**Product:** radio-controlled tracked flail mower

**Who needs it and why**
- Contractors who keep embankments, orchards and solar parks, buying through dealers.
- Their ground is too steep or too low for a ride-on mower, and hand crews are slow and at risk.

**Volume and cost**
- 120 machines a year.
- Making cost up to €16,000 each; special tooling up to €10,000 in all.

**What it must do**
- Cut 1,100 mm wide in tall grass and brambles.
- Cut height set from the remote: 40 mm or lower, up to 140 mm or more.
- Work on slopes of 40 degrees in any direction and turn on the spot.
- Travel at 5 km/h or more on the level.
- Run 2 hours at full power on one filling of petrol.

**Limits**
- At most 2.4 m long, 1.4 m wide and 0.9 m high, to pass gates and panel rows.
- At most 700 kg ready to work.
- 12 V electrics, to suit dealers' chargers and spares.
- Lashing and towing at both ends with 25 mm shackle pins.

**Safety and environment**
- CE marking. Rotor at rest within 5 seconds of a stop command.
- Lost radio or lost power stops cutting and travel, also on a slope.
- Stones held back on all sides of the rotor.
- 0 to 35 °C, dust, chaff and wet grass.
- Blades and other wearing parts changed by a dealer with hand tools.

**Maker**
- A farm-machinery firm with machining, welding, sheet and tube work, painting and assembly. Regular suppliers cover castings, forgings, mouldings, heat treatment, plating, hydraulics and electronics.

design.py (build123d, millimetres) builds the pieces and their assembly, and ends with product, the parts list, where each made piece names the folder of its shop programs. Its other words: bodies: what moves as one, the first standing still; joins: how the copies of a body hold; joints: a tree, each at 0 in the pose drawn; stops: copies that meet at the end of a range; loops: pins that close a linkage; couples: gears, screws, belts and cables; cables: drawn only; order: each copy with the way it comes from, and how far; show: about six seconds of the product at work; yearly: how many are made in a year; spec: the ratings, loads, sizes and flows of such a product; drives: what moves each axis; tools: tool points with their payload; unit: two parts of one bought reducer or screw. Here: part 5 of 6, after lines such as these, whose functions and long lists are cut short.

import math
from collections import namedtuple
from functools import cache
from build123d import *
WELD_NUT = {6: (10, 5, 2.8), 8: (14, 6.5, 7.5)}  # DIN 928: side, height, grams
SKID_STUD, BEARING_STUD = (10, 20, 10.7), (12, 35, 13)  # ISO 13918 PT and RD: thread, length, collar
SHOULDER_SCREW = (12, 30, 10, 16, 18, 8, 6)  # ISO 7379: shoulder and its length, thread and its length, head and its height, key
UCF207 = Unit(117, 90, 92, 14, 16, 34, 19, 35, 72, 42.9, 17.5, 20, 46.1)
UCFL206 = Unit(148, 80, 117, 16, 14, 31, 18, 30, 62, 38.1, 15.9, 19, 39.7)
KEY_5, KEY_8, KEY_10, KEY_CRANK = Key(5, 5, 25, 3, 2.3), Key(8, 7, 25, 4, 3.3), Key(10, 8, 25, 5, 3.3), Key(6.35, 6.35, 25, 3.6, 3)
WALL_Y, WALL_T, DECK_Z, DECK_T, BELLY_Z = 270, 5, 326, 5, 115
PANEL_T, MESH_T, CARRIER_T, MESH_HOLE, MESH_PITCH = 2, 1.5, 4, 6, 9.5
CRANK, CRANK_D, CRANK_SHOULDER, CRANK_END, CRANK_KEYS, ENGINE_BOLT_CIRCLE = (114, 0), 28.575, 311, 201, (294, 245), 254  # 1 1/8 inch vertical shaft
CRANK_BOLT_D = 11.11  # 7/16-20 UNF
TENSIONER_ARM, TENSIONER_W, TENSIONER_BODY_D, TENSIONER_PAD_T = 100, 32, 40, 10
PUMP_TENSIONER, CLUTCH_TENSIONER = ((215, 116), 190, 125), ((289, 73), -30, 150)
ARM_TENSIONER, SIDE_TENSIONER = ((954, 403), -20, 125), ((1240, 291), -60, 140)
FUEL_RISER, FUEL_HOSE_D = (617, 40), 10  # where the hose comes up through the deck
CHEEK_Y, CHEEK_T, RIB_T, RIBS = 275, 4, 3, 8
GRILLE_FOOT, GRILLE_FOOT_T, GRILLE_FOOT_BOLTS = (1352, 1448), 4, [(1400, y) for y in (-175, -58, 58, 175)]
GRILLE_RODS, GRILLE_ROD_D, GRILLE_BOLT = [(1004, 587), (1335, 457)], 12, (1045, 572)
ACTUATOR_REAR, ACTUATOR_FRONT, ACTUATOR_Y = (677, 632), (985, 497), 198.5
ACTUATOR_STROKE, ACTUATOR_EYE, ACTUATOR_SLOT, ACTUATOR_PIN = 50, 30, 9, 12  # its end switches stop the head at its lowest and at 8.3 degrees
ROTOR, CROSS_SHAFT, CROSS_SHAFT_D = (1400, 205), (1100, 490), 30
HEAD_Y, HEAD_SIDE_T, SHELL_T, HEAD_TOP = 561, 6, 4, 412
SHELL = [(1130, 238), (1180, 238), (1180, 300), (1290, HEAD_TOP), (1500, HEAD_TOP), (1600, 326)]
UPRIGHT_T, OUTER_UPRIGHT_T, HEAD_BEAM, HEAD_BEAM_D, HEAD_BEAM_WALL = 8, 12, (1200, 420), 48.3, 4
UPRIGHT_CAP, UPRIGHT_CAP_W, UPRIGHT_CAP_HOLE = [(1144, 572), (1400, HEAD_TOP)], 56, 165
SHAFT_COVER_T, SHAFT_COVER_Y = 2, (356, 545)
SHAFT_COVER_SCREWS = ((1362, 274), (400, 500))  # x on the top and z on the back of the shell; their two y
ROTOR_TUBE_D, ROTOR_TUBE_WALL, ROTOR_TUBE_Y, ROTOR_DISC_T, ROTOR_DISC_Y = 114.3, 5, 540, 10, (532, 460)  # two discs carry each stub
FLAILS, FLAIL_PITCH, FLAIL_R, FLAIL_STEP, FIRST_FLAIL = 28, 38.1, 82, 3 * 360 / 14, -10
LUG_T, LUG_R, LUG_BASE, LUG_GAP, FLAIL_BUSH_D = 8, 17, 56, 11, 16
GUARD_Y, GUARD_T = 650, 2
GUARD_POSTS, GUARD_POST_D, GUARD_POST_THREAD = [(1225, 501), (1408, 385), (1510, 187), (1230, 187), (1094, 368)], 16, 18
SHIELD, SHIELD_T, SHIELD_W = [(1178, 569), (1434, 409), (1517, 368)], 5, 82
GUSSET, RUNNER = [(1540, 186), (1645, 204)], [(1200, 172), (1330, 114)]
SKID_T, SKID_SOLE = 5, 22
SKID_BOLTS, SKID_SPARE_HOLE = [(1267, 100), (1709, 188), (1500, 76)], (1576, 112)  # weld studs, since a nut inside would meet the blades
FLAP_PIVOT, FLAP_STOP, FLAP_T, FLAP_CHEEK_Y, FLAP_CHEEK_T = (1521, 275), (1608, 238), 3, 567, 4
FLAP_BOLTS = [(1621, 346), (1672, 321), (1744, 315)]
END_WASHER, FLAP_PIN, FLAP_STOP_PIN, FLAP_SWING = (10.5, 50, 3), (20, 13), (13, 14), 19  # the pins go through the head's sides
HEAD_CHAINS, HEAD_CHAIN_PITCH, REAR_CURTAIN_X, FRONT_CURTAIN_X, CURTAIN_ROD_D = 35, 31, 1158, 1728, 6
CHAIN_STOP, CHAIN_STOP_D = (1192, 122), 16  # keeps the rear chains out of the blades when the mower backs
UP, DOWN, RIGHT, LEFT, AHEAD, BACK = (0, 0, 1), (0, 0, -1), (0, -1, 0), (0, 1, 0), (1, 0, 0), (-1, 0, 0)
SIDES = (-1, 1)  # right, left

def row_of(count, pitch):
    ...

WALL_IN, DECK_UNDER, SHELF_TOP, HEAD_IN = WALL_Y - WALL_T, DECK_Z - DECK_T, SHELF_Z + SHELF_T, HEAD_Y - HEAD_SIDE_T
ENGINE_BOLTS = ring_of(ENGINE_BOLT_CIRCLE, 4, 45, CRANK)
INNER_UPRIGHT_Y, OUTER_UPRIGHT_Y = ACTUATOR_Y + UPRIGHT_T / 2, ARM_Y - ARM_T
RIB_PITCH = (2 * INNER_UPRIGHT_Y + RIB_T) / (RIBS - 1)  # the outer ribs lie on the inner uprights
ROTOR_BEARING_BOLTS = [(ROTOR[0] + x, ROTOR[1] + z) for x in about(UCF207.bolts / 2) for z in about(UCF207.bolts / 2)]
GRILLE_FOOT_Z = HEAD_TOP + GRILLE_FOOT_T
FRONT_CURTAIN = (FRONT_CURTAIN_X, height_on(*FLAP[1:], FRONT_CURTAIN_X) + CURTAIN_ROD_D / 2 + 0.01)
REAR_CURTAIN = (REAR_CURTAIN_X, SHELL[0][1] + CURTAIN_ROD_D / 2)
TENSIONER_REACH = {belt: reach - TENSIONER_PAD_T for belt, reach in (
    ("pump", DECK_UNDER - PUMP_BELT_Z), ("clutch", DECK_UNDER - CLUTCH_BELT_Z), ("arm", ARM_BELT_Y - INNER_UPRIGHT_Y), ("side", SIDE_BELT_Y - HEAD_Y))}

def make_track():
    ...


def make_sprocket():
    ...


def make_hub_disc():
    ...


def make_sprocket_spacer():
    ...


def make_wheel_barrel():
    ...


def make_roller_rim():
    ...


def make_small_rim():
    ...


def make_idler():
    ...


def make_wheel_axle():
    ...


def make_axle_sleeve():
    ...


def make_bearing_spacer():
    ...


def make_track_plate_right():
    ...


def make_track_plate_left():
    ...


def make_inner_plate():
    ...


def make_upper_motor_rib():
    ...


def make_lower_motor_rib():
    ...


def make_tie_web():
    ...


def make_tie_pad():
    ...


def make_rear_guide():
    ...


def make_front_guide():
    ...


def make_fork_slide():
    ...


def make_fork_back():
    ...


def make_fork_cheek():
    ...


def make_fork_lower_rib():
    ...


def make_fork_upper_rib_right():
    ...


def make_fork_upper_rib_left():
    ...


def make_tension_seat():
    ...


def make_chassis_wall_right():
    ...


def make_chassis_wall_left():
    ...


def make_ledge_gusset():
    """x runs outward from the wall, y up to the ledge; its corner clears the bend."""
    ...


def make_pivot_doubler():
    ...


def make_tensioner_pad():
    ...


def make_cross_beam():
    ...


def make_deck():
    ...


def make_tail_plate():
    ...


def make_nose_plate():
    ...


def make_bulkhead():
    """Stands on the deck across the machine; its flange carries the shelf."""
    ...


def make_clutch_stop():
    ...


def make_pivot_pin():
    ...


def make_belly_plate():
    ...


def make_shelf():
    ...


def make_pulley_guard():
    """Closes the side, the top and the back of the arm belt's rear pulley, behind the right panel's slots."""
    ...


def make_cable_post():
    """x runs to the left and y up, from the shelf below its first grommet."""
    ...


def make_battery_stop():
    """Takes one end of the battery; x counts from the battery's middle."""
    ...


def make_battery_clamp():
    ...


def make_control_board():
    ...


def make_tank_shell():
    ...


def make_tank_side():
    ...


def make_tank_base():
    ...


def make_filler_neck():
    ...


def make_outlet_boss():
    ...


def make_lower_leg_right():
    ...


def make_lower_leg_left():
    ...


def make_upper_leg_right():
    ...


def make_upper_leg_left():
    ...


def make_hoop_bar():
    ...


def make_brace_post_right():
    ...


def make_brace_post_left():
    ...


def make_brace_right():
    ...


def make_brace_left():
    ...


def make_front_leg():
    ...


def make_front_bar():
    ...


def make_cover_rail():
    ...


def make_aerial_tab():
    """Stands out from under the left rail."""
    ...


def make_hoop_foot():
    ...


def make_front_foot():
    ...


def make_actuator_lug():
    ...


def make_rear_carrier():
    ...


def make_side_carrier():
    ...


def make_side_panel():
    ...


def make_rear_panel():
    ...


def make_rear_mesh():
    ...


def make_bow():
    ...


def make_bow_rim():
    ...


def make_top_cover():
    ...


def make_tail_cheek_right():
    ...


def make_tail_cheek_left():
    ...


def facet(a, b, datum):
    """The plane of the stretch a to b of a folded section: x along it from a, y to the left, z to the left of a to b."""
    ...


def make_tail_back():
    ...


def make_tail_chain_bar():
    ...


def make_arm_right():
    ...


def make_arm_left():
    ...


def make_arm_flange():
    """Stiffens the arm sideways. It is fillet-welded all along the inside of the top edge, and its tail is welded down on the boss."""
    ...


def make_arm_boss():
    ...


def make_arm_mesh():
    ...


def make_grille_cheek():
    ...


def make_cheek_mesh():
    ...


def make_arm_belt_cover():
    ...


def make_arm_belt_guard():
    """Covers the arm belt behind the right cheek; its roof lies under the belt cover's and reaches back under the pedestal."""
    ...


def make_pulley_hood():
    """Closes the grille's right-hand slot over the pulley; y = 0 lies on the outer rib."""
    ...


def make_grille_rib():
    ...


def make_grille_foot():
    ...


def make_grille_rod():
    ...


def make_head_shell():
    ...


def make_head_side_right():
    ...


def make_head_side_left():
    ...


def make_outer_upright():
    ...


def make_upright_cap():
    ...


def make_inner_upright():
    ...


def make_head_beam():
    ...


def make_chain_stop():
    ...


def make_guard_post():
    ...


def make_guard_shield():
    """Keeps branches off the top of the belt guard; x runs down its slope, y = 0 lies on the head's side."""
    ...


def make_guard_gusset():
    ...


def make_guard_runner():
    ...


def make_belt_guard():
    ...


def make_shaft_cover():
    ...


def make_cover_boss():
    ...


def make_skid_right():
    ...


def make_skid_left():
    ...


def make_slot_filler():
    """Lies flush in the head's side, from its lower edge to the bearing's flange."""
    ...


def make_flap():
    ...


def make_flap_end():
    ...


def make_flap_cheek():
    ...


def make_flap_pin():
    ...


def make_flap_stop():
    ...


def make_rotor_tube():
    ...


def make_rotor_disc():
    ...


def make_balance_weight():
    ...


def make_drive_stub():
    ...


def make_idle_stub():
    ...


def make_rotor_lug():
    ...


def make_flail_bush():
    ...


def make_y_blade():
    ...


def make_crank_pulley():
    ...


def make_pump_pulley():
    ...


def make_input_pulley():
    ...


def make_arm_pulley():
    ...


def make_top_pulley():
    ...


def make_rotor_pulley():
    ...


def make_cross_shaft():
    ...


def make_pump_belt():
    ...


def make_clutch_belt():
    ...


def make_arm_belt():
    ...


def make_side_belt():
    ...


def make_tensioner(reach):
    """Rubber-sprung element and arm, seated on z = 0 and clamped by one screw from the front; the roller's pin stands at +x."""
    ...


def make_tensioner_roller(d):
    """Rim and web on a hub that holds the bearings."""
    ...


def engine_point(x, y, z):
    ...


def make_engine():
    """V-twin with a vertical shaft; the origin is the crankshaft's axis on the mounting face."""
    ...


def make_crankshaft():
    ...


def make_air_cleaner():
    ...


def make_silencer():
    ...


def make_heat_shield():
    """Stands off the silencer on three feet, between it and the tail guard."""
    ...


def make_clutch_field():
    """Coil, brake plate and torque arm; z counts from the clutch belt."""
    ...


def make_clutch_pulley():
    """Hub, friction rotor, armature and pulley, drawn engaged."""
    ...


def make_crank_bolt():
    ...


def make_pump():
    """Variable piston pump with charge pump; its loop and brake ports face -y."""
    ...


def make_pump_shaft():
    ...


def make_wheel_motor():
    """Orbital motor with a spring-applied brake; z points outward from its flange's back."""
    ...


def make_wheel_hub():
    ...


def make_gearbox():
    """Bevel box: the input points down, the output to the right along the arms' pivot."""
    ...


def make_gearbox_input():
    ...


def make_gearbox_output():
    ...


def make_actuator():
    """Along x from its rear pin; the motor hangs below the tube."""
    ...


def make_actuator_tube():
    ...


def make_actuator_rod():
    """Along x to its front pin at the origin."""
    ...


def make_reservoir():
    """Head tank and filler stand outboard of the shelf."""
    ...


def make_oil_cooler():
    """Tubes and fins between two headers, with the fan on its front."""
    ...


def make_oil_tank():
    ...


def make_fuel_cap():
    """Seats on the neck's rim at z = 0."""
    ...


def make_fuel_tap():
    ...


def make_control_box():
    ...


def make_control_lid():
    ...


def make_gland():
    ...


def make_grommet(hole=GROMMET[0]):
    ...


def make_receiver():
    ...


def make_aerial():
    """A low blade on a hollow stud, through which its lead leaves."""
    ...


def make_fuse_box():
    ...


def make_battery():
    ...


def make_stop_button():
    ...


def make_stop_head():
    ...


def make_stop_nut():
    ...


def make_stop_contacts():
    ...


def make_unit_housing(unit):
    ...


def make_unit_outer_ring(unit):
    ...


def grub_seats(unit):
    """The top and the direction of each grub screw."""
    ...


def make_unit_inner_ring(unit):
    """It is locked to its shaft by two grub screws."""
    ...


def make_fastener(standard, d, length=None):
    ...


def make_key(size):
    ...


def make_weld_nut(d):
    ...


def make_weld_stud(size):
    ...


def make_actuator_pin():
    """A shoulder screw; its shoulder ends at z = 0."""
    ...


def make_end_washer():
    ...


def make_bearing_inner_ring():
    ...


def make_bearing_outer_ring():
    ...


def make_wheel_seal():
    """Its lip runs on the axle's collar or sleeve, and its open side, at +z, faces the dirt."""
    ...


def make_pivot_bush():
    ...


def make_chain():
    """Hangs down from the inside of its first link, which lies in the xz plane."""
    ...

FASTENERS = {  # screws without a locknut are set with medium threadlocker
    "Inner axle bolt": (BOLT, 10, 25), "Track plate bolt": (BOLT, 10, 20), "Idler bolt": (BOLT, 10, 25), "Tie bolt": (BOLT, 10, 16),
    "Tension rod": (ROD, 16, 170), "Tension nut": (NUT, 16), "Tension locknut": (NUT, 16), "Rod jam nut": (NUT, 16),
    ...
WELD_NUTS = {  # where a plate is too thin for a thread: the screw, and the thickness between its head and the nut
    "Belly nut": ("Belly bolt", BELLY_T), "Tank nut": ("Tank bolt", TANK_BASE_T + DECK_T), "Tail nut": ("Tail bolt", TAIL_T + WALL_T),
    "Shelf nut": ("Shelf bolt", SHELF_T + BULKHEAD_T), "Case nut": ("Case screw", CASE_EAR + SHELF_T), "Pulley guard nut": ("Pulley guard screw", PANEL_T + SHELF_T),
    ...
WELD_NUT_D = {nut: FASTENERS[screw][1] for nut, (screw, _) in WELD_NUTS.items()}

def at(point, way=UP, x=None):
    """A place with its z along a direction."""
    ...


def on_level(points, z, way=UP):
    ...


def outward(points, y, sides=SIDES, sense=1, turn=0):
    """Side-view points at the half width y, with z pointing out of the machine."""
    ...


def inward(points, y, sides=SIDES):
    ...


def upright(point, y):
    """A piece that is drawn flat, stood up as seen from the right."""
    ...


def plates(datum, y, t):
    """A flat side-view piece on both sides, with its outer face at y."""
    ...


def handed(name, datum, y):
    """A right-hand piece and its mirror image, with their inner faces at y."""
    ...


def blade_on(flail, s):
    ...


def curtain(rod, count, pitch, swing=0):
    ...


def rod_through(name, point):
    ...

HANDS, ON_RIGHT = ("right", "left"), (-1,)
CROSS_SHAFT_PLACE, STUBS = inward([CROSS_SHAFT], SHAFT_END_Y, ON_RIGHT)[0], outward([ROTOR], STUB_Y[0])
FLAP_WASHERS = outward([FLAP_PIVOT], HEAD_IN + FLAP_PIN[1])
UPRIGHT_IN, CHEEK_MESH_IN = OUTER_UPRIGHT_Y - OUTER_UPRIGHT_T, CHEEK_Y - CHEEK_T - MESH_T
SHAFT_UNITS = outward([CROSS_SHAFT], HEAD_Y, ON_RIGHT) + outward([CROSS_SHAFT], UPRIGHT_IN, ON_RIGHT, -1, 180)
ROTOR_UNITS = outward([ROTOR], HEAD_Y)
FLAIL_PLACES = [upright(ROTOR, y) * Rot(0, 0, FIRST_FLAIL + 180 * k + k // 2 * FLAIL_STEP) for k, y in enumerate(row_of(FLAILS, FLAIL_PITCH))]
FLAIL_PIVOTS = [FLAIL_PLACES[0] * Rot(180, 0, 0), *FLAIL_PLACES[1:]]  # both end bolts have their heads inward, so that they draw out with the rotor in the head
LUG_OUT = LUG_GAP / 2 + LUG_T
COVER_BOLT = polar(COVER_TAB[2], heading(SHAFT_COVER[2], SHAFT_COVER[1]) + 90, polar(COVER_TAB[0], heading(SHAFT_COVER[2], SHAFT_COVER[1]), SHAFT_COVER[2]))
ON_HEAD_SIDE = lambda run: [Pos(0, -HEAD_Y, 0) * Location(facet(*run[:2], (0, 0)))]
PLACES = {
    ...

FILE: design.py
    "Actuator nut": inward([ACTUATOR_REAR, ACTUATOR_FRONT], ACTUATOR_Y - ACTUATOR_EYE / 2),
    # grille
    "Grille foot": [Pos(GRILLE_FOOT[0], 0, HEAD_TOP)],
    "Grille rib": [Pos(CROSS_SHAFT[0], y + RIB_T / 2, CROSS_SHAFT[1]) for y in row_of(RIBS, RIB_PITCH)],
    "Grille cheek": plates(CROSS_SHAFT, CHEEK_Y, CHEEK_T),
    "Pulley hood": [Pos(CROSS_SHAFT[0], -INNER_UPRIGHT_Y - RIB_T, CROSS_SHAFT[1])],
    "Grille rod": [upright(point, 0) for point in GRILLE_RODS],
    "Cheek mesh": plates(CROSS_SHAFT, CHEEK_Y - CHEEK_T, MESH_T),
    "Arm belt cover": plates(CROSS_SHAFT, CHEEK_MESH_IN, PANEL_T)[:1],
    "Arm belt guard": plates(CROSS_SHAFT, WALL_IN - 3, PANEL_T)[:1],  # between the belt and the chassis wall
    "Grille foot screw": on_level(GRILLE_FOOT_BOLTS, GRILLE_FOOT_Z),
    "Grille screw": outward([GRILLE_BOLT], INNER_UPRIGHT_Y + RIB_T),
    # head
    "Head shell": [Pos(ROTOR[0], 0, ROTOR[1])],
    **{f"Head side {hand}": [place] for hand, place in zip(HANDS, plates(ROTOR, HEAD_Y, HEAD_SIDE_T))},
    "Outer upright": plates(CROSS_SHAFT, OUTER_UPRIGHT_Y, OUTER_UPRIGHT_T),
    "Inner upright": plates(CROSS_SHAFT, INNER_UPRIGHT_Y, UPRIGHT_T),
    "Upright cap": [Pos(0, s * (OUTER_UPRIGHT_Y - UPRIGHT_CAP_W / 2), 0) * Location(facet(*UPRIGHT_CAP, (0, 0))) for s in SIDES],
    "Head beam": [upright(HEAD_BEAM, 0)],
    "Chain stop": [upright(CHAIN_STOP, 0)],
    "Guard post": outward(GUARD_POSTS, HEAD_Y, ON_RIGHT),
    "Guard shield": ON_HEAD_SIDE(SHIELD),
    "Guard gusset": ON_HEAD_SIDE(GUSSET),
    "Guard runner": ON_HEAD_SIDE(RUNNER),
    "Belt guard": plates(CROSS_SHAFT, GUARD_Y, GUARD_T)[:1],
    "Guard screw": outward(GUARD_POSTS, GUARD_Y, ON_RIGHT),
    "Shaft cover": [Pos(CROSS_SHAFT[0], -sum(SHAFT_COVER_Y) / 2, CROSS_SHAFT[1])],
    "Shaft cover screw": [place for y in SHAFT_COVER_SCREWS[1] for place in (Pos(SHAFT_COVER_SCREWS[0][0], -y, HEAD_TOP + SHAFT_COVER_T), at((SHELL[1][0] - SHAFT_COVER_T, -y, SHAFT_COVER_SCREWS[0][1]), BACK))],
    "Cover boss": outward([COVER_BOLT], OUTER_UPRIGHT_Y, ON_RIGHT),
    "Cover bolt": outward([COVER_BOLT], SHAFT_COVER_Y[0] - SHAFT_COVER_T, ON_RIGHT),
    **handed("Skid", ROTOR, HEAD_Y),
    "Slot filler": plates(ROTOR, HEAD_Y, HEAD_SIDE_T),
    "Skid stud": outward(SKID_BOLTS, HEAD_Y),
    "Skid nut": outward(SKID_BOLTS, HEAD_Y + SKID_T),
    "Rear chain rod": [at((REAR_CURTAIN[0], FASTENERS["Rear chain rod"][2] - HEAD_Y, REAR_CURTAIN[1]), LEFT, AHEAD)],
    "Rear chain": curtain(REAR_CURTAIN, HEAD_CHAINS, HEAD_CHAIN_PITCH),
    # flap
    "Flap": [Pos(FLAP_PIVOT[0], 0, FLAP_PIVOT[1])],
    "Flap end": plates(FLAP_PIVOT, FLAP_CHEEK_Y - FLAP_CHEEK_T, FLAP_CHEEK_T),
    "Flap cheek": plates(FLAP_PIVOT, FLAP_CHEEK_Y, FLAP_CHEEK_T),
    "Flap screw": outward(FLAP_BOLTS, FLAP_CHEEK_Y),
    "Flap nut": inward(FLAP_BOLTS, FLAP_CHEEK_Y - 2 * FLAP_CHEEK_T),
    "Flap pin": outward([FLAP_PIVOT], HEAD_IN),
    "Flap pivot screw": [place * Pos(0, 0, END_WASHER[2]) for place in FLAP_WASHERS],
    "Flap stop": outward([FLAP_STOP], HEAD_IN),
    "Front chain rod": rod_through("Front chain rod", FRONT_CURTAIN),
    "Front chain": curtain(FRONT_CURTAIN, HEAD_CHAINS, HEAD_CHAIN_PITCH),
    # rotor
    "Rotor tube": [upright(ROTOR, 0)],
    "Rotor disc": [place for s in SIDES for y in ROTOR_DISC_Y for place in inward([ROTOR], y, [s])],
    "Balance weight": [place * Rot(0, 0, turn) for place in outward([ROTOR], ROTOR_DISC_Y[0]) for turn in (0, 180)],
    "Drive stub": STUBS[:1],
    "Idle stub": STUBS[1:],
    "Rotor lug": [flail * Pos(FLAIL_R, 0, z) for flail in FLAIL_PLACES for z in (-LUG_OUT, LUG_GAP / 2)],
    "Flail bush": [flail * Pos(FLAIL_R, 0, -LUG_GAP / 2) for flail in FLAIL_PLACES],
    "Y blade": [blade_on(flail, s) for flail in FLAIL_PLACES for s in SIDES],
    "Flail bolt": [flail * Pos(FLAIL_R, 0, LUG_OUT) for flail in FLAIL_PIVOTS],
    "Flail nut": [flail * at((FLAIL_R, 0, -LUG_OUT), DOWN, AHEAD) for flail in FLAIL_PIVOTS],
    **{f"Rotor bearing {part}": ROTOR_UNITS for part in ("housing", "outer ring", "inner ring")},
    "Bearing grub screw": [place * at(*seat) for unit, places in ((UCFL206, SHAFT_UNITS), (UCF207, ROTOR_UNITS)) for place in places for seat in grub_seats(unit)],
    "Rotor bearing stud": outward(ROTOR_BEARING_BOLTS, HEAD_Y),  # no head stands inside, where a folded flail would meet it
    "Rotor bearing nut": outward(ROTOR_BEARING_BOLTS, HEAD_Y + UCF207.flange),
}
PLACES.update({nut: [place * at((0, 0, -grip), DOWN, AHEAD) for place in PLACES[screw]] for nut, (screw, grip) in WELD_NUTS.items()})

if __name__ == "__main__":
    assembly = Compound(children=[
        *[place * make_cross_beam() for place in PLACES["Cross beam"]],  # Cross beam
        *[place * make_chassis_wall_right() for place in PLACES["Chassis wall right"]],  # Chassis wall right
        *[place * make_chassis_wall_left() for place in PLACES["Chassis wall left"]],  # Chassis wall left
        *[place * make_deck() for place in PLACES["Deck"]],  # Deck
        *[place * make_tail_plate() for place in PLACES["Tail plate"]],  # Tail plate
        *[place * make_nose_plate() for place in PLACES["Nose plate"]],  # Nose plate
        *[place * make_bulkhead() for place in PLACES["Bulkhead"]],  # Bulkhead
        *[place * make_clutch_stop() for place in PLACES["Clutch stop"]],  # Clutch stop
        *[place * make_pivot_pin() for place in PLACES["Pivot pin"]],  # Pivot pin
        *[place * make_pivot_doubler() for place in PLACES["Pivot doubler"]],  # Pivot doubler
        *[place * make_ledge_gusset() for place in PLACES["Ledge gusset"]],  # Ledge gusset
        *[place * make_belly_plate() for place in PLACES["Belly plate"]],  # Belly plate
        *[place * make_fastener(*FASTENERS["Belly bolt"]) for place in PLACES["Belly bolt"]],  # Belly bolt
        *[place * make_inner_plate() for place in PLACES["Inner plate"]],  # Inner plate
        *[place * make_upper_motor_rib() for place in PLACES["Upper motor rib"]],  # Upper motor rib
        *[place * make_lower_motor_rib() for place in PLACES["Lower motor rib"]],  # Lower motor rib
        *[place * make_tie_web() for place in PLACES["Tie web"]],  # Tie web
        *[place * make_tie_pad() for place in PLACES["Tie pad"]],  # Tie pad
        *[place * make_rear_guide() for place in PLACES["Rear guide"]],  # Rear guide
        *[place * make_front_guide() for place in PLACES["Front guide"]],  # Front guide
        *[place * make_track_plate_right() for place in PLACES["Track plate right"]],  # Track plate right
        *[place * make_track_plate_left() for place in PLACES["Track plate left"]],  # Track plate left
        *[place * make_fastener(*FASTENERS["Track plate bolt"]) for place in PLACES["Track plate bolt"]],  # Track plate bolt
        *[place * make_fastener(*FASTENERS["Tie bolt"]) for place in PLACES["Tie bolt"]],  # Tie bolt
        *[place * make_wheel_barrel() for place in PLACES["Wheel barrel"]],  # Wheel barrel
        *[place * make_roller_rim() for place in PLACES["Roller rim"]],  # Roller rim
        *[place * make_small_rim() for place in PLACES["Small rim"]],  # Small rim
        *[place * make_idler() for place in PLACES["Idler"]],  # Idler
        *[place * make_bearing_inner_ring() for place in PLACES["Bearing inner ring"]],  # Bearing inner ring
        *[place * make_bearing_outer_ring() for place in PLACES["Bearing outer ring"]],  # Bearing outer ring
        *[place * make_wheel_seal() for place in PLACES["Wheel seal"]],  # Wheel seal
        *[place * make_bearing_spacer() for place in PLACES["Bearing spacer"]],  # Bearing spacer
        *[place * make_wheel_axle() for place in PLACES["Wheel axle"]],  # Wheel axle
        *[place * make_axle_sleeve() for place in PLACES["Axle sleeve"]],  # Axle sleeve
        *[place * make_fastener(*FASTENERS["Inner axle bolt"]) for place in PLACES["Inner axle bolt"]],  # Inner axle bolt
        *[place * make_fork_slide() for place in PLACES["Fork slide"]],  # Fork slide
        *[place * make_fork_back() for place in PLACES["Fork back"]],  # Fork back
        *[place * make_fork_cheek() for place in PLACES["Fork cheek"]],  # Fork cheek
        *[place * make_fork_lower_rib() for place in PLACES["Fork lower rib"]],  # Fork lower rib
        *[place * make_fork_upper_rib_right() for place in PLACES["Fork upper rib right"]],  # Fork upper rib right
        *[place * make_fork_upper_rib_left() for place in PLACES["Fork upper rib left"]],  # Fork upper rib left
        *[place * make_tension_seat() for place in PLACES["Tension seat"]],  # Tension seat
        *[place * make_fastener(*FASTENERS["Tension rod"]) for place in PLACES["Tension rod"]],  # Tension rod
        *[place * make_fastener(*FASTENERS["Rod jam nut"]) for place in PLACES["Rod jam nut"]],  # Rod jam nut
        *[place * make_fastener(*FASTENERS["Tension nut"]) for place in PLACES["Tension nut"]],  # Tension nut
        *[place * make_fastener(*FASTENERS["Tension locknut"]) for place in PLACES["Tension locknut"]],  # Tension locknut
        *[place * make_fastener(*FASTENERS["Idler bolt"]) for place in PLACES["Idler bolt"]],  # Idler bolt
        *[place * make_wheel_motor() for place in PLACES["Wheel motor"]],  # Wheel motor
        *[place * make_wheel_hub() for place in PLACES["Wheel hub"]],  # Wheel hub
        *[place * make_fastener(*FASTENERS["Motor bolt"]) for place in PLACES["Motor bolt"]],  # Motor bolt
        *[place * make_fastener(*FASTENERS["Motor nut"]) for place in PLACES["Motor nut"]],  # Motor nut
        *[place * make_sprocket() for place in PLACES["Sprocket"]],  # Sprocket
        *[place * make_sprocket_spacer() for place in PLACES["Sprocket spacer"]],  # Sprocket spacer
        *[place * make_hub_disc() for place in PLACES["Hub disc"]],  # Hub disc
        *[place * make_fastener(*FASTENERS["Sprocket screw"]) for place in PLACES["Sprocket screw"]],  # Sprocket screw
        *[place * make_fastener(*FASTENERS["Hub nut"]) for place in PLACES["Hub nut"]],  # Hub nut
        *[place * make_track() for place in PLACES["Track"]],  # Track
        *[place * make_engine() for place in PLACES["Engine"]],  # Engine
        *[place * make_crankshaft() for place in PLACES["Crankshaft"]],  # Crankshaft
        *[place * make_air_cleaner() for place in PLACES["Air cleaner"]],  # Air cleaner
        *[place * make_silencer() for place in PLACES["Silencer"]],  # Silencer
        *[place * make_heat_shield() for place in PLACES["Heat shield"]],  # Heat shield
        *[place * make_fastener(*FASTENERS["Engine bolt"]) for place in PLACES["Engine bolt"]],  # Engine bolt
        *[place * make_key(KEY_CRANK) for place in PLACES["Crank key"]],  # Crank key
        *[place * make_crank_pulley() for place in PLACES["Crank pulley"]],  # Crank pulley
        *[place * make_pump() for place in PLACES["Pump"]],  # Pump
        *[place * make_pump_shaft() for place in PLACES["Pump shaft"]],  # Pump shaft
        *[place * make_fastener(*FASTENERS["Pump bolt"]) for place in PLACES["Pump bolt"]],  # Pump bolt
        *[place * make_key(KEY_5) for place in PLACES["Pump key"]],  # Pump key
        *[place * make_pump_pulley() for place in PLACES["Pump pulley"]],  # Pump pulley
        *[place * make_fastener(*FASTENERS["Pump set screw"]) for place in PLACES["Pump set screw"]],  # Pump set screw
        *[place * make_pump_belt() for place in PLACES["Pump belt"]],  # Pump belt
        *[place * make_clutch_field() for place in PLACES["Clutch field"]],  # Clutch field
        *[place * make_clutch_pulley() for place in PLACES["Clutch pulley"]],  # Clutch pulley
        *[place * make_clutch_belt() for place in PLACES["Clutch belt"]],  # Clutch belt
        *[place * make_grommet() for place in PLACES["Grommet"]],  # Grommet
        *[place * make_crank_bolt() for place in PLACES["Crank bolt"]],  # Crank bolt
        *[place * make_tensioner_pad() for place in PLACES["Tensioner pad"]],  # Tensioner pad
        *[place * make_tensioner(TENSIONER_REACH["pump"]) for place in PLACES["Pump tensioner"]],  # Pump tensioner
        *[place * make_tensioner(TENSIONER_REACH["clutch"]) for place in PLACES["Clutch tensioner"]],  # Clutch tensioner
        *[place * make_tensioner(TENSIONER_REACH["arm"]) for place in PLACES["Arm tensioner"]],  # Arm tensioner
        *[place * make_tensioner(TENSIONER_REACH["side"]) for place in PLACES["Side tensioner"]],  # Side tensioner
        *[place * make_tensioner_roller(PUMP_TENSIONER[2]) for place in PLACES["Pump tensioner roller"]],  # Pump tensioner roller
        *[place * make_tensioner_roller(CLUTCH_TENSIONER[2]) for place in PLACES["Clutch tensioner roller"]],  # Clutch tensioner roller
        *[place * make_tensioner_roller(ARM_TENSIONER[2]) for place in PLACES["Arm tensioner roller"]],  # Arm tensioner roller
        *[place * make_tensioner_roller(SIDE_TENSIONER[2]) for place in PLACES["Side tensioner roller"]],  # Side tensioner roller
        *[place * make_fastener(*FASTENERS["Pump tensioner screw"]) for place in PLACES["Pump tensioner screw"]],  # Pump tensioner screw
        *[place * make_fastener(*FASTENERS["Clutch tensioner screw"]) for place in PLACES["Clutch tensioner screw"]],  # Clutch tensioner screw
        *[place * make_fastener(*FASTENERS["Arm tensioner screw"]) for place in PLACES["Arm tensioner screw"]],  # Arm tensioner screw
        *[place * make_fastener(*FASTENERS["Side tensioner screw"]) for place in PLACES["Side tensioner screw"]],  # Side tensioner screw
        *[place * make_gearbox() for place in PLACES["Gearbox"]],  # Gearbox
        *[place * make_gearbox_input() for place in PLACES["Gearbox input"]],  # Gearbox input
        *[place * make_gearbox_output() for place in PLACES["Gearbox output"]],  # Gearbox output
        *[place * make_fastener(*FASTENERS["Gearbox bolt"]) for place in PLACES["Gearbox bolt"]],  # Gearbox bolt
        *[place * make_input_pulley() for place in PLACES["Input pulley"]],  # Input pulley
        *[place * make_arm_pulley() for place in PLACES["Arm pulley"]],  # Arm pulley
        *[place * make_key(KEY_8) for place in PLACES["Shaft key"]],  # Shaft key
        *[place * make_fastener(*FASTENERS["Pulley set screw"]) for place in PLACES["Pulley set screw"]],  # Pulley set screw
        *[place * make_arm_belt() for place in PLACES["Arm belt"]],  # Arm belt
        *[place * make_pulley_guard() for place in PLACES["Pulley guard"]],  # Pulley guard
        *[place * make_fastener(*FASTENERS["Pulley guard screw"]) for place in PLACES["Pulley guard screw"]],  # Pulley guard screw
        *[place * make_cross_shaft() for place in PLACES["Cross shaft"]],  # Cross shaft
        *[place * make_unit_housing(UCFL206) for place in PLACES["Shaft bearing housing"]],  # Shaft bearing housing
        *[place * make_unit_outer_ring(UCFL206) for place in PLACES["Shaft bearing outer ring"]],  # Shaft bearing outer ring
        *[place * make_unit_inner_ring(UCFL206) for place in PLACES["Shaft bearing inner ring"]],  # Shaft bearing inner ring
        *[place * make_fastener(*FASTENERS["Shaft bearing bolt"]) for place in PLACES["Shaft bearing bolt"]],  # Shaft bearing bolt
        *[place * make_fastener(*FASTENERS["Upright bearing bolt"]) for place in PLACES["Upright bearing bolt"]],  # Upright bearing bolt
        *[place * make_fastener(*FASTENERS["Shaft bearing nut"]) for place in PLACES["Shaft bearing nut"]],  # Shaft bearing nut
        *[place * make_top_pulley() for place in PLACES["Top pulley"]],  # Top pulley
        *[place * make_rotor_pulley() for place in PLACES["Rotor pulley"]],  # Rotor pulley
        *[place * make_key(KEY_10) for place in PLACES["Rotor key"]],  # Rotor key
        *[place * make_side_belt() for place in PLACES["Side belt"]],  # Side belt
        *[place * make_end_washer() for place in PLACES["End washer"]],  # End washer
        *[place * make_fastener(*FASTENERS["End bolt"]) for place in PLACES["End bolt"]],  # End bolt
        *[place * make_tank_base() for place in PLACES["Tank base"]],  # Tank base
        *[place * make_tank_shell() for place in PLACES["Tank shell"]],  # Tank shell
        *[place * make_tank_side() for place in PLACES["Tank side"]],  # Tank side
        *[place * make_filler_neck() for place in PLACES["Filler neck"]],  # Filler neck
        *[place * make_fuel_cap() for place in PLACES["Fuel cap"]],  # Fuel cap
        *[place * make_outlet_boss() for place in PLACES["Outlet boss"]],  # Outlet boss
        *[place * make_fuel_tap() for place in PLACES["Fuel tap"]],  # Fuel tap
        *[place * make_grommet(FUEL_HOSE_D + 0.2) for place in PLACES["Hose grommet"]],  # Hose grommet
        *[place * make_fastener(*FASTENERS["Tank bolt"]) for place in PLACES["Tank bolt"]],  # Tank bolt
        *[place * make_reservoir() for place in PLACES["Reservoir"]],  # Reservoir
        *[place * make_oil_tank() for place in PLACES["Oil tank"]],  # Oil tank
        *[place * make_fastener(*FASTENERS["Reservoir bolt"]) for place in PLACES["Reservoir bolt"]],  # Reservoir bolt
        *[place * make_fastener(*FASTENERS["Oil tank bolt"]) for place in PLACES["Oil tank bolt"]],  # Oil tank bolt

        *[place * make_oil_cooler() for place in PLACES["Oil cooler"]],  # Oil cooler
        *[place * make_fastener(*FASTENERS["Cooler bolt"]) for place in PLACES["Cooler bolt"]],  # Cooler bolt
        *[place * make_shelf() for place in PLACES["Shelf"]],  # Shelf
        *[place * make_fastener(*FASTENERS["Shelf bolt"]) for place in PLACES["Shelf bolt"]],  # Shelf bolt
        *[place * make_cable_post() for place in PLACES["Cable post"]],  # Cable post
        *[place * make_control_box() for place in PLACES["Control box"]],  # Control box
        *[place * make_control_board() for place in PLACES["Control board"]],  # Control board
        *[place * make_fastener(*FASTENERS["Board screw"]) for place in PLACES["Board screw"]],  # Board screw
        *[place * make_gland() for place in PLACES["Gland"]],  # Gland
        *[place * make_control_lid() for place in PLACES["Control lid"]],  # Control lid
        *[place * make_fastener(*FASTENERS["Lid screw"]) for place in PLACES["Lid screw"]],  # Lid screw
        *[place * make_receiver() for place in PLACES["Receiver"]],  # Receiver
        *[place * make_aerial_tab() for place in PLACES["Aerial tab"]],  # Aerial tab
        *[place * make_aerial() for place in PLACES["Aerial"]],  # Aerial
        *[place * make_fastener(*FASTENERS["Aerial nut"]) for place in PLACES["Aerial nut"]],  # Aerial nut
        *[place * make_fuse_box() for place in PLACES["Fuse box"]],  # Fuse box
        *[place * make_fastener(*FASTENERS["Case screw"]) for place in PLACES["Case screw"]],  # Case screw
        *[place * make_battery_stop() for place in PLACES["Battery stop"]],  # Battery stop
        *[place * make_battery() for place in PLACES["Battery"]],  # Battery
        *[place * make_battery_clamp() for place in PLACES["Battery clamp"]],  # Battery clamp
        *[place * make_fastener(*FASTENERS["Clamp rod"]) for place in PLACES["Clamp rod"]],  # Clamp rod
        *[place * make_fastener(*FASTENERS["Clamp nut"]) for place in PLACES["Clamp nut"]],  # Clamp nut
        *[place * make_stop_button() for place in PLACES["Stop button"]],  # Stop button
        *[place * make_stop_head() for place in PLACES["Stop head"]],  # Stop head
        *[place * make_stop_nut() for place in PLACES["Stop nut"]],  # Stop nut
        *[place * make_stop_contacts() for place in PLACES["Stop contacts"]],  # Stop contacts
        *[place * make_hoop_foot() for place in PLACES["Hoop foot"]],  # Hoop foot
        *[place * make_front_foot() for place in PLACES["Front foot"]],  # Front foot
        *[place * make_lower_leg_right() for place in PLACES["Lower leg right"]],  # Lower leg right
        *[place * make_lower_leg_left() for place in PLACES["Lower leg left"]],  # Lower leg left
        *[place * make_upper_leg_right() for place in PLACES["Upper leg right"]],  # Upper leg right
        *[place * make_upper_leg_left() for place in PLACES["Upper leg left"]],  # Upper leg left
        *[place * make_brace_post_right() for place in PLACES["Brace post right"]],  # Brace post right
        *[place * make_brace_post_left() for place in PLACES["Brace post left"]],  # Brace post left
        *[place * make_brace_right() for place in PLACES["Brace right"]],  # Brace right
        *[place * make_brace_left() for place in PLACES["Brace left"]],  # Brace left
        *[place * make_hoop_bar() for place in PLACES["Hoop bar"]],  # Hoop bar
        *[place * make_front_leg() for place in PLACES["Front leg"]],  # Front leg
        *[place * make_front_bar() for place in PLACES["Front bar"]],  # Front bar
        *[place * make_fastener(*FASTENERS["Bar screw"]) for place in PLACES["Bar screw"]],  # Bar screw
        *[place * make_fastener(*FASTENERS["Bar nut"]) for place in PLACES["Bar nut"]],  # Bar nut
        *[place * make_cover_rail() for place in PLACES["Cover rail"]],  # Cover rail
        *[place * make_actuator_lug() for place in PLACES["Actuator lug"]],  # Actuator lug
        *[place * make_rear_carrier() for place in PLACES["Rear carrier"]],  # Rear carrier
        *[place * make_side_carrier() for place in PLACES["Side carrier"]],  # Side carrier
        *[place * make_fastener(*FASTENERS["Foot bolt"]) for place in PLACES["Foot bolt"]],  # Foot bolt
        *[place * make_fastener(*FASTENERS["Front foot bolt"]) for place in PLACES["Front foot bolt"]],  # Front foot bolt
        *[place * make_bow() for place in PLACES["Bow"]],  # Bow
        *[place * make_fastener(*FASTENERS["Bow screw"]) for place in PLACES["Bow screw"]],  # Bow screw
        *[place * make_bow_rim() for place in PLACES["Bow rim"]],  # Bow rim
        *[place * make_side_panel() for place in PLACES["Side panel"]],  # Side panel
        *[place * make_rear_panel() for place in PLACES["Rear panel"]],  # Rear panel
        *[place * make_rear_mesh() for place in PLACES["Rear mesh"]],  # Rear mesh
        *[place * make_top_cover() for place in PLACES["Top cover"]],  # Top cover
        *[place * make_fastener(*FASTENERS["Panel screw"]) for place in PLACES["Panel screw"]],  # Panel screw
        *[place * make_fastener(*FASTENERS["Side panel screw"]) for place in PLACES["Side panel screw"]],  # Side panel screw
        *[place * make_fastener(*FASTENERS["Cover screw"]) for place in PLACES["Cover screw"]],  # Cover screw
        *[place * make_fastener(*FASTENERS["Mesh screw"]) for place in PLACES["Mesh screw"]],  # Mesh screw
        *[place * make_fastener(*FASTENERS["Mesh nut"]) for place in PLACES["Mesh nut"]],  # Mesh nut
        *[place * make_tail_cheek_right() for place in PLACES["Tail cheek right"]],  # Tail cheek right
        *[place * make_tail_cheek_left() for place in PLACES["Tail cheek left"]],  # Tail cheek left
        *[place * make_tail_back() for place in PLACES["Tail back"]],  # Tail back
        *[place * make_tail_chain_bar() for place in PLACES["Tail chain bar"]],  # Tail chain bar
        *[place * make_fastener(*FASTENERS["Tail bolt"]) for place in PLACES["Tail bolt"]],  # Tail bolt
        *[place * make_fastener(*FASTENERS["Tail chain rod"]) for place in PLACES["Tail chain rod"]],  # Tail chain rod
        *[place * make_chain() for place in PLACES["Tail chain"]],  # Tail chain
        *[place * make_fastener(*FASTENERS["Rod nut"]) for place in PLACES["Rod nut"]],  # Rod nut
        *[place * make_arm_right() for place in PLACES["Arm right"]],  # Arm right
        *[place * make_arm_left() for place in PLACES["Arm left"]],  # Arm left
        *[place * make_arm_boss() for place in PLACES["Arm boss"]],  # Arm boss
        *[place * make_arm_flange() for place in PLACES["Arm flange"]],  # Arm flange
        *[place * make_pivot_bush() for place in PLACES["Pivot bush"]],  # Pivot bush
        *[place * make_arm_mesh() for place in PLACES["Arm mesh"]],  # Arm mesh
        *[place * make_fastener(*FASTENERS["Arm bolt"]) for place in PLACES["Arm bolt"]],  # Arm bolt
        *[place * make_actuator() for place in PLACES["Actuator"]],  # Actuator
        *[place * make_actuator_tube() for place in PLACES["Actuator tube"]],  # Actuator tube
        *[place * make_actuator_rod() for place in PLACES["Actuator rod"]],  # Actuator rod
        *[place * make_actuator_pin() for place in PLACES["Actuator pin"]],  # Actuator pin
        *[place * make_fastener(*FASTENERS["Actuator nut"]) for place in PLACES["Actuator nut"]],  # Actuator nut
        *[place * make_grille_foot() for place in PLACES["Grille foot"]],  # Grille foot
        *[place * make_grille_rib() for place in PLACES["Grille rib"]],  # Grille rib
        *[place * make_grille_cheek() for place in PLACES["Grille cheek"]],  # Grille cheek
        *[place * make_pulley_hood() for place in PLACES["Pulley hood"]],  # Pulley hood
        *[place * make_grille_rod() for place in PLACES["Grille rod"]],  # Grille rod
        *[place * make_cheek_mesh() for place in PLACES["Cheek mesh"]],  # Cheek mesh
        *[place * make_arm_belt_cover() for place in PLACES["Arm belt cover"]],  # Arm belt cover
        *[place * make_arm_belt_guard() for place in PLACES["Arm belt guard"]],  # Arm belt guard
        *[place * make_fastener(*FASTENERS["Grille foot screw"]) for place in PLACES["Grille foot screw"]],  # Grille foot screw
        *[place * make_fastener(*FASTENERS["Grille screw"]) for place in PLACES["Grille screw"]],  # Grille screw
        *[place * make_head_shell() for place in PLACES["Head shell"]],  # Head shell
        *[place * make_head_side_right() for place in PLACES["Head side right"]],  # Head side right
        *[place * make_head_side_left() for place in PLACES["Head side left"]],  # Head side left
        *[place * make_outer_upright() for place in PLACES["Outer upright"]],  # Outer upright
        *[place * make_inner_upright() for place in PLACES["Inner upright"]],  # Inner upright
        *[place * make_upright_cap() for place in PLACES["Upright cap"]],  # Upright cap
        *[place * make_head_beam() for place in PLACES["Head beam"]],  # Head beam
        *[place * make_chain_stop() for place in PLACES["Chain stop"]],  # Chain stop
        *[place * make_guard_post() for place in PLACES["Guard post"]],  # Guard post
        *[place * make_guard_shield() for place in PLACES["Guard shield"]],  # Guard shield
        *[place * make_guard_gusset() for place in PLACES["Guard gusset"]],  # Guard gusset
        *[place * make_guard_runner() for place in PLACES["Guard runner"]],  # Guard runner
        *[place * make_belt_guard() for place in PLACES["Belt guard"]],  # Belt guard
        *[place * make_fastener(*FASTENERS["Guard screw"]) for place in PLACES["Guard screw"]],  # Guard screw
        *[place * make_shaft_cover() for place in PLACES["Shaft cover"]],  # Shaft cover
        *[place * make_fastener(*FASTENERS["Shaft cover screw"]) for place in PLACES["Shaft cover screw"]],  # Shaft cover screw
        *[place * make_cover_boss() for place in PLACES["Cover boss"]],  # Cover boss
        *[place * make_fastener(*FASTENERS["Cover bolt"]) for place in PLACES["Cover bolt"]],  # Cover bolt
        *[place * make_skid_right() for place in PLACES["Skid right"]],  # Skid right
        *[place * make_skid_left() for place in PLACES["Skid left"]],  # Skid left
        *[place * make_slot_filler() for place in PLACES["Slot filler"]],  # Slot filler
        *[place * make_weld_stud(SKID_STUD) for place in PLACES["Skid stud"]],  # Skid stud
        *[place * make_fastener(*FASTENERS["Skid nut"]) for place in PLACES["Skid nut"]],  # Skid nut
        *[place * make_fastener(*FASTENERS["Rear chain rod"]) for place in PLACES["Rear chain rod"]],  # Rear chain rod
        *[place * make_chain() for place in PLACES["Rear chain"]],  # Rear chain
        *[place * make_flap() for place in PLACES["Flap"]],  # Flap
        *[place * make_flap_end() for place in PLACES["Flap end"]],  # Flap end
        *[place * make_flap_cheek() for place in PLACES["Flap cheek"]],  # Flap cheek
        *[place * make_fastener(*FASTENERS["Flap screw"]) for place in PLACES["Flap screw"]],  # Flap screw
        *[place * make_fastener(*FASTENERS["Flap nut"]) for place in PLACES["Flap nut"]],  # Flap nut
        *[place * make_flap_pin() for place in PLACES["Flap pin"]],  # Flap pin
        *[place * make_fastener(*FASTENERS["Flap pivot screw"]) for place in PLACES["Flap pivot screw"]],  # Flap pivot screw
        *[place * make_flap_stop() for place in PLACES["Flap stop"]],  # Flap stop
        *[place * make_fastener(*FASTENERS["Front chain rod"]) for place in PLACES["Front chain rod"]],  # Front chain rod
        *[place * make_chain() for place in PLACES["Front chain"]],  # Front chain
        *[place * make_rotor_tube() for place in PLACES["Rotor tube"]],  # Rotor tube
        *[place * make_rotor_disc() for place in PLACES["Rotor disc"]],  # Rotor disc
        *[place * make_balance_weight() for place in PLACES["Balance weight"]],  # Balance weight
        *[place * make_drive_stub() for place in PLACES["Drive stub"]],  # Drive stub
        *[place * make_idle_stub() for place in PLACES["Idle stub"]],  # Idle stub
        *[place * make_rotor_lug() for place in PLACES["Rotor lug"]],  # Rotor lug
        *[place * make_flail_bush() for place in PLACES["Flail bush"]],  # Flail bush
        *[place * make_y_blade() for place in PLACES["Y blade"]],  # Y blade
        *[place * make_fastener(*FASTENERS["Flail bolt"]) for place in PLACES["Flail bolt"]],  # Flail bolt
        *[place * make_fastener(*FASTENERS["Flail nut"]) for place in PLACES["Flail nut"]],  # Flail nut
        *[place * make_unit_housing(UCF207) for place in PLACES["Rotor bearing housing"]],  # Rotor bearing housing
        *[place * make_unit_outer_ring(UCF207) for place in PLACES["Rotor bearing outer ring"]],  # Rotor bearing outer ring
        *[place * make_unit_inner_ring(UCF207) for place in PLACES["Rotor bearing inner ring"]],  # Rotor bearing inner ring
        *[place * make_fastener(*FASTENERS["Bearing grub screw"]) for place in PLACES["Bearing grub screw"]],  # Bearing grub screw
        *[place * make_weld_stud(BEARING_STUD) for place in PLACES["Rotor bearing stud"]],  # Rotor bearing stud
        *[place * make_fastener(*FASTENERS["Rotor bearing nut"]) for place in PLACES["Rotor bearing nut"]],  # Rotor bearing nut
        *[place * make_weld_nut(WELD_NUT_D["Belly nut"]) for place in PLACES["Belly nut"]],  # Belly nut
        *[place * make_weld_nut(WELD_NUT_D["Tank nut"]) for place in PLACES["Tank nut"]],  # Tank nut
        *[place * make_weld_nut(WELD_NUT_D["Tail nut"]) for place in PLACES["Tail nut"]],  # Tail nut
        *[place * make_weld_nut(WELD_NUT_D["Shelf nut"]) for place in PLACES["Shelf nut"]],  # Shelf nut
        *[place * make_weld_nut(WELD_NUT_D["Case nut"]) for place in PLACES["Case nut"]],  # Case nut
        *[place * make_weld_nut(WELD_NUT_D["Pulley guard nut"]) for place in PLACES["Pulley guard nut"]],  # Pulley guard nut
        *[place * make_weld_nut(WELD_NUT_D["Foot nut"]) for place in PLACES["Foot nut"]],  # Foot nut
        *[place * make_weld_nut(WELD_NUT_D["Front foot nut"]) for place in PLACES["Front foot nut"]],  # Front foot nut
        *[place * make_weld_nut(WELD_NUT_D["Bow nut"]) for place in PLACES["Bow nut"]],  # Bow nut
        *[place * make_weld_nut(WELD_NUT_D["Panel nut"]) for place in PLACES["Panel nut"]],  # Panel nut
        *[place * make_weld_nut(WELD_NUT_D["Side panel nut"]) for place in PLACES["Side panel nut"]],  # Side panel nut
        *[place * make_weld_nut(WELD_NUT_D["Grille foot nut"]) for place in PLACES["Grille foot nut"]],  # Grille foot nut
        *[place * make_weld_nut(WELD_NUT_D["Shaft cover nut"]) for place in PLACES["Shaft cover nut"]],  # Shaft cover nut
    ])


# ---------------------------------------------------------------- the product

COPY_PLACES = {f"{name}-{k + 1}": place for name, places in PLACES.items() for k, place in enumerate(places)}


def copies(*names):
    """All copies of each piece named; a copy's own name stands for itself."""
    return [copy for name in names for copy in ([f"{name}-{k + 1}" for k in range(len(PLACES[name]))] if name in PLACES else [name])]


def share(k, count, *names):
    """The k-th of so many equal shares of each piece's copies."""
    return [copy for name in names for copy in copies(name)[k * len(copies(name)) // count:(k + 1) * len(copies(name)) // count]]


def some(name, start, stop=None):
    return copies(name)[start:stop]


def pair(name):
    return [f"{name} {hand}-1" for hand in HANDS]


def made(material, finish, *names):
    return {name: {"folder": name.lower().replace(" ", "_"), "material": material, "finish": finish} for name in names}


def bought(text, **parts):
    """A unit and its parts, each as (material, finish, grams) and further words."""
    return {name.replace("_", " "): {"bought": text, "material": p[0], "finish": p[1], "grams": p[2], **(p[3] if len(p) > 3 else {})} for name, p in parts.items()}


def tapped(d, starts, way, depth, pitch=None, male=False):
    coarse = {3: 0.5, 4: 0.7, 6: 1, 8: 1.25, 10: 1.5}
    return [{"male": male, "d": d, "pitch": pitch or coarse[d], "from": list(p), "to": list(Vector(p) + Vector(way) * depth)} for p in starts]


def grub_threads(unit):
    return {"threads": [thread for point, way in grub_seats(unit) for thread in tapped(6, [point], -way, 6)]}


def joins(how, many, few):
    """Each of the many is joined to the one of the few whose share it is in."""
    many, few = (copies(*([names] if isinstance(names, str) else names)) for names in (many, few))
    return [[copy, few[k * len(few) // len(many)], how] for k, copy in enumerate(many)]


def welds(*pairs):
    return [join for many, few in pairs for join in joins("weld", many, few)]


def spot(copy):
    return list(COPY_PLACES[copy].position)


def pointing(copy, sense=1):
    return [round(sense * c, 4) + 0 for c in COPY_PLACES[copy].z_axis.direction]


def hinge(name, on, copy, axis=None, **words):
    """The body of the same name turns about the origin of a copy, and about its z unless an axis is given."""
    return {"name": name, "type": "hinge", "on": on, "moves": name, "at": spot(copy), "axis": list(axis or pointing(copy)), **words}


def put(way, travel, *names):
    return [{"put": copies(*names), "from": list(way), "travel": travel}]


def led(moves, *names):
    """Several straight moves, from the place outward."""
    return [{"put": copies(*names), "path": [list(move) for move in moves]}]


def first(*names):
    return [{"put": copies(*names)}]


def group(name, *steps):
    return [{"group": name, "steps": sum(steps, [])}]


def axial(travel, *names, sense=1):
    """Copies that come in along their own z, one step for each direction."""
    ways = {}
    for copy in copies(*names):
        ways.setdefault(tuple(pointing(copy, sense)), []).append(copy)
    return [step for way, listed in ways.items() for step in put(way, travel, *listed)]


def from_sides(travel, *names, sense=1):
    """The right half of the copies comes from the right, the left half from the left."""
    listed = copies(*names)
    return put((0, -sense, 0), travel, *listed[:len(listed) // 2]) + put((0, sense, 0), travel, *listed[len(listed) // 2:])


def wound(*names):
    return [{"put": [copy], "in_place": "wound"} for copy in copies(*names)]


S235, S355, C45, FREE = "mild steel S235", "structural steel S355", "steel C45", "free-cutting steel 11SMnPb30"
RED, GREY, BLACK, ZINC = "#b3161c paint", "#3a3e42 paint", "#1b1c1e paint", "zinc steel"
ENGINE = "petrol engine, V-twin 810 cm3, fuel injection, vertical shaft 1 1/8 inch, 17.4 kW at 3200 rpm, electronic governor, starter with solenoid and relay, 12 V 30 A alternator with regulator"
CHAIN = ("mild steel", ZINC, 42)
PIECES = {
    **made(S235, GREY, "Cross beam", "Nose plate", "Bulkhead", "Hoop bar", "Front leg", "Front bar", "Cover rail", "Aerial tab",
           *[f"{name} {hand}" for name in ("Lower leg", "Upper leg", "Brace post", "Brace") for hand in HANDS], "Head shell", "Head beam", "Guard post", "Guard shield", "Shelf", "Cable post", "Battery stop", "Belly plate"),
    **made(S355, GREY, "Chassis wall right", "Chassis wall left", "Ledge gusset", "Pivot doubler", "Tensioner pad", "Chain stop", "Flap pin", "Flap stop", "Cover boss",
           "Deck", "Tail plate", "Clutch stop", "Pivot pin", "Inner plate", "Upper motor rib", "Lower motor rib", "Tie web", "Tie pad", "Rear guide", "Front guide", "Hoop foot", "Front foot", "Actuator lug",
           "Rear carrier", "Side carrier", "Head side right", "Head side left", "Outer upright", "Inner upright", "Upright cap", "Guard gusset", "Guard runner"),
    **made(S235, "#5d6166 paint", "Tank base", "Tank shell", "Tank side", "Filler neck", "Outlet boss"),
    **made(S235, RED, "Side panel", "Rear panel", "Top cover", "Bow", "Bow rim", "Tail cheek right", "Tail cheek left", "Tail back", "Tail chain bar",
           "Grille foot", "Grille rib", "Grille cheek", "Pulley hood", "Grille rod", "Shaft cover", "Flap", "Flap end", "Flap cheek"),
    **made(S355, RED, "Arm right", "Arm left", "Arm boss"),
    **made(S235, BLACK, "Rear mesh", "Arm mesh", "Cheek mesh", "Arm belt cover", "Arm belt guard", "Pulley guard"),
    **made(S355, BLACK, "Hub disc", "Rotor tube", "Rotor disc", "Balance weight", "Drive stub", "Idle stub", "Rotor lug", "Wheel barrel", "Roller rim", "Small rim", "Idler"),
    **made("wear steel 450 HB", BLACK, "Sprocket"),
    **made(S235, ZINC, "Track plate right", "Track plate left", "Fork back", "Fork cheek", "Fork lower rib", "Fork upper rib right", "Fork upper rib left", "Tension seat",
           "Belt guard", "Skid right", "Skid left", "Slot filler", "Battery clamp", "End washer"),
    **made(S355, ZINC, "Fork slide"),
    **made(FREE, ZINC, "Sprocket spacer", "Axle sleeve", "Bearing spacer"),
    **made(C45, ZINC, "Wheel axle", "Cross shaft", "Crank pulley", "Pump pulley", "Input pulley", "Arm pulley", "Top pulley", "Rotor pulley"),
    **made("alloy steel 42CrMo4", "zinc flake steel", "Y blade", "Flail bush"),
    **made("FR4", "green", "Control board"),
    **made(S355, RED, "Arm flange"),
    **{name: {"bought": f"{size[0]} M" + "x".join(map(str, size[1:])), "finish": ZINC} for name, size in FASTENERS.items()},
    **bought("sealed ball bearing 6204-2RS, 20 x 47 x 14", Bearing_inner_ring=("bearing steel 100Cr6", "bright steel", 34), Bearing_outer_ring=("bearing steel 100Cr6", "bright steel", 76)),
    **bought("rotary shaft seal 26 x 47 x 7, type A, NBR", Wheel_seal=("rubber", "black rubber", 17)),
    **bought("rubber grommet for a 20 mm hole in 5 mm plate, bore 8", Grommet=("rubber", "black rubber", 3.8)),
    **bought("rubber grommet for a 20 mm hole in 5 mm plate, bore 10", Hose_grommet=("rubber", "black rubber", 3.5)),
    "Gland": {"bought": "GLAND M12"},
    **{nut: {"bought": f"square weld nut DIN928 M{d}, plain steel", "material": S235, "finish": GREY, "grams": WELD_NUT[d][2], "threads": tapped(d, [(0, 0, 0)], UP, WELD_NUT[d][1])} for nut, d in WELD_NUT_D.items()},
    **bought("weld stud M10 x 20, ISO 13918 PT, steel 4.8, copper plated", Skid_stud=(S235, "copper plated steel", 10.5, {"threads": tapped(SKID_STUD[0], [(0, 0, 2)], UP, SKID_STUD[1] - 2, male=True)})),
    **bought("weld stud M12 x 35, ISO 13918 RD, steel 4.8", Rotor_bearing_stud=(S235, "bright steel", 27, {"threads": tapped(BEARING_STUD[0], [(0, 0, 2)], UP, BEARING_STUD[1] - 2, 1.75, True)})),
    **bought("shoulder screw 12 x 30, M10, ISO 7379, 12.9", Actuator_pin=("alloy steel 12.9", "blackened steel", 49, {"threads": tapped(SHOULDER_SCREW[2], [(0, 0, -3)], DOWN, SHOULDER_SCREW[3] - 3, male=True)})),
    **bought("wrapped composite bush 30 x 34 x 30", Pivot_bush=("steel with bronze and PTFE", "bright steel", 46)),
    **bought("parallel key 1/4 x 1/4 x 1 inch", Crank_key=(C45, "bright steel", 7.5)),
    **bought("parallel key DIN6885 A 5 x 5 x 25", Pump_key=(C45, "bright steel", 4.7)),
    **bought("parallel key DIN6885 A 8 x 7 x 25", Shaft_key=(C45, "bright steel", 10)),
    **bought("parallel key DIN6885 A 10 x 8 x 25", Rotor_key=(C45, "bright steel", 14)),
    **bought("link chain DIN5685-C 4 x 32, 5 links, zinc-plated", Tail_chain=CHAIN, Rear_chain=CHAIN, Front_chain=CHAIN),
    **bought("endless rubber track 230 x 72 x 38 with steel cores and cords", Track=("rubber", "#26272a rubber", 38000)),
    **bought("banded V-belt 2 XPA 1232", Pump_belt=("rubber", "black rubber", 360)),
    **bought("V-belt XPB 1280, aramid cord", Clutch_belt=("rubber", "black rubber", 245)),
    **bought("banded V-belt 2 XPA 1700", Arm_belt=("rubber", "black rubber", 495)),
    **bought("banded V-belt 2 XPA 1357", Side_belt=("rubber", "black rubber", 395)),
    **{name: words for (belt, reach), (*_, d) in zip(TENSIONER_REACH.items(), (PUMP_TENSIONER, CLUTCH_TENSIONER, ARM_TENSIONER, SIDE_TENSIONER))
       for name, words in bought(f"rubber-sprung belt tensioner, front mounting, arm {TENSIONER_ARM}, 600 N, with roller {d} x {TENSIONER_W} on sealed 2RS ball bearings at {reach:.0f}", **{
           f"{belt.capitalize()}_tensioner": ("steel", ZINC, 540), f"{belt.capitalize()}_tensioner_roller": ("PA6", "black plastic", 3 * d)}).items()},
    **bought("four-bolt flange bearing UCF 207, shaft 35", Rotor_bearing_housing=("cast iron", GREY, 1020),
             Rotor_bearing_outer_ring=("bearing steel 100Cr6", "bright steel", 264), Rotor_bearing_inner_ring=("bearing steel 100Cr6", "bright steel", 216, grub_threads(UCF207))),
    **bought("two-bolt flange bearing UCFL 206, shaft 30", Shaft_bearing_housing=("cast iron", GREY, 620),
             Shaft_bearing_outer_ring=("bearing steel 100Cr6", "bright steel", 170), Shaft_bearing_inner_ring=("bearing steel 100Cr6", "bright steel", 140, grub_threads(UCFL206))),
    **bought(ENGINE, Engine=("aluminium", "#222325 paint", 37500, {"threads": tapped(10, [engine_point(x, y, DECK_Z) for x, y in ENGINE_BOLTS], UP, 15)}),
             Crankshaft=("steel", "bright steel", 2500, {"threads": tapped(CRANK_BOLT_D, [engine_point(*CRANK, CRANK_END)], UP, 32, 1.27)}),
             Air_cleaner=("PP", "black plastic", 2200), Silencer=("steel", BLACK, 3500), Heat_shield=("steel", ZINC, 480)),
    **bought("crankshaft bolt 7/16-20 x 1 inch with captive washer", Crank_bolt=("steel", ZINC, 75, {"threads": tapped(CRANK_BOLT_D, [(0, 0, 0)], DOWN, 25.4, 1.27, True)})),
    **bought("electromagnetic clutch with brake disc, 12 V 5 A, 170 N m, bore 1 1/8 inch", Clutch_field=("steel", ZINC, 1700), Clutch_pulley=("steel", ZINC, 2900)),
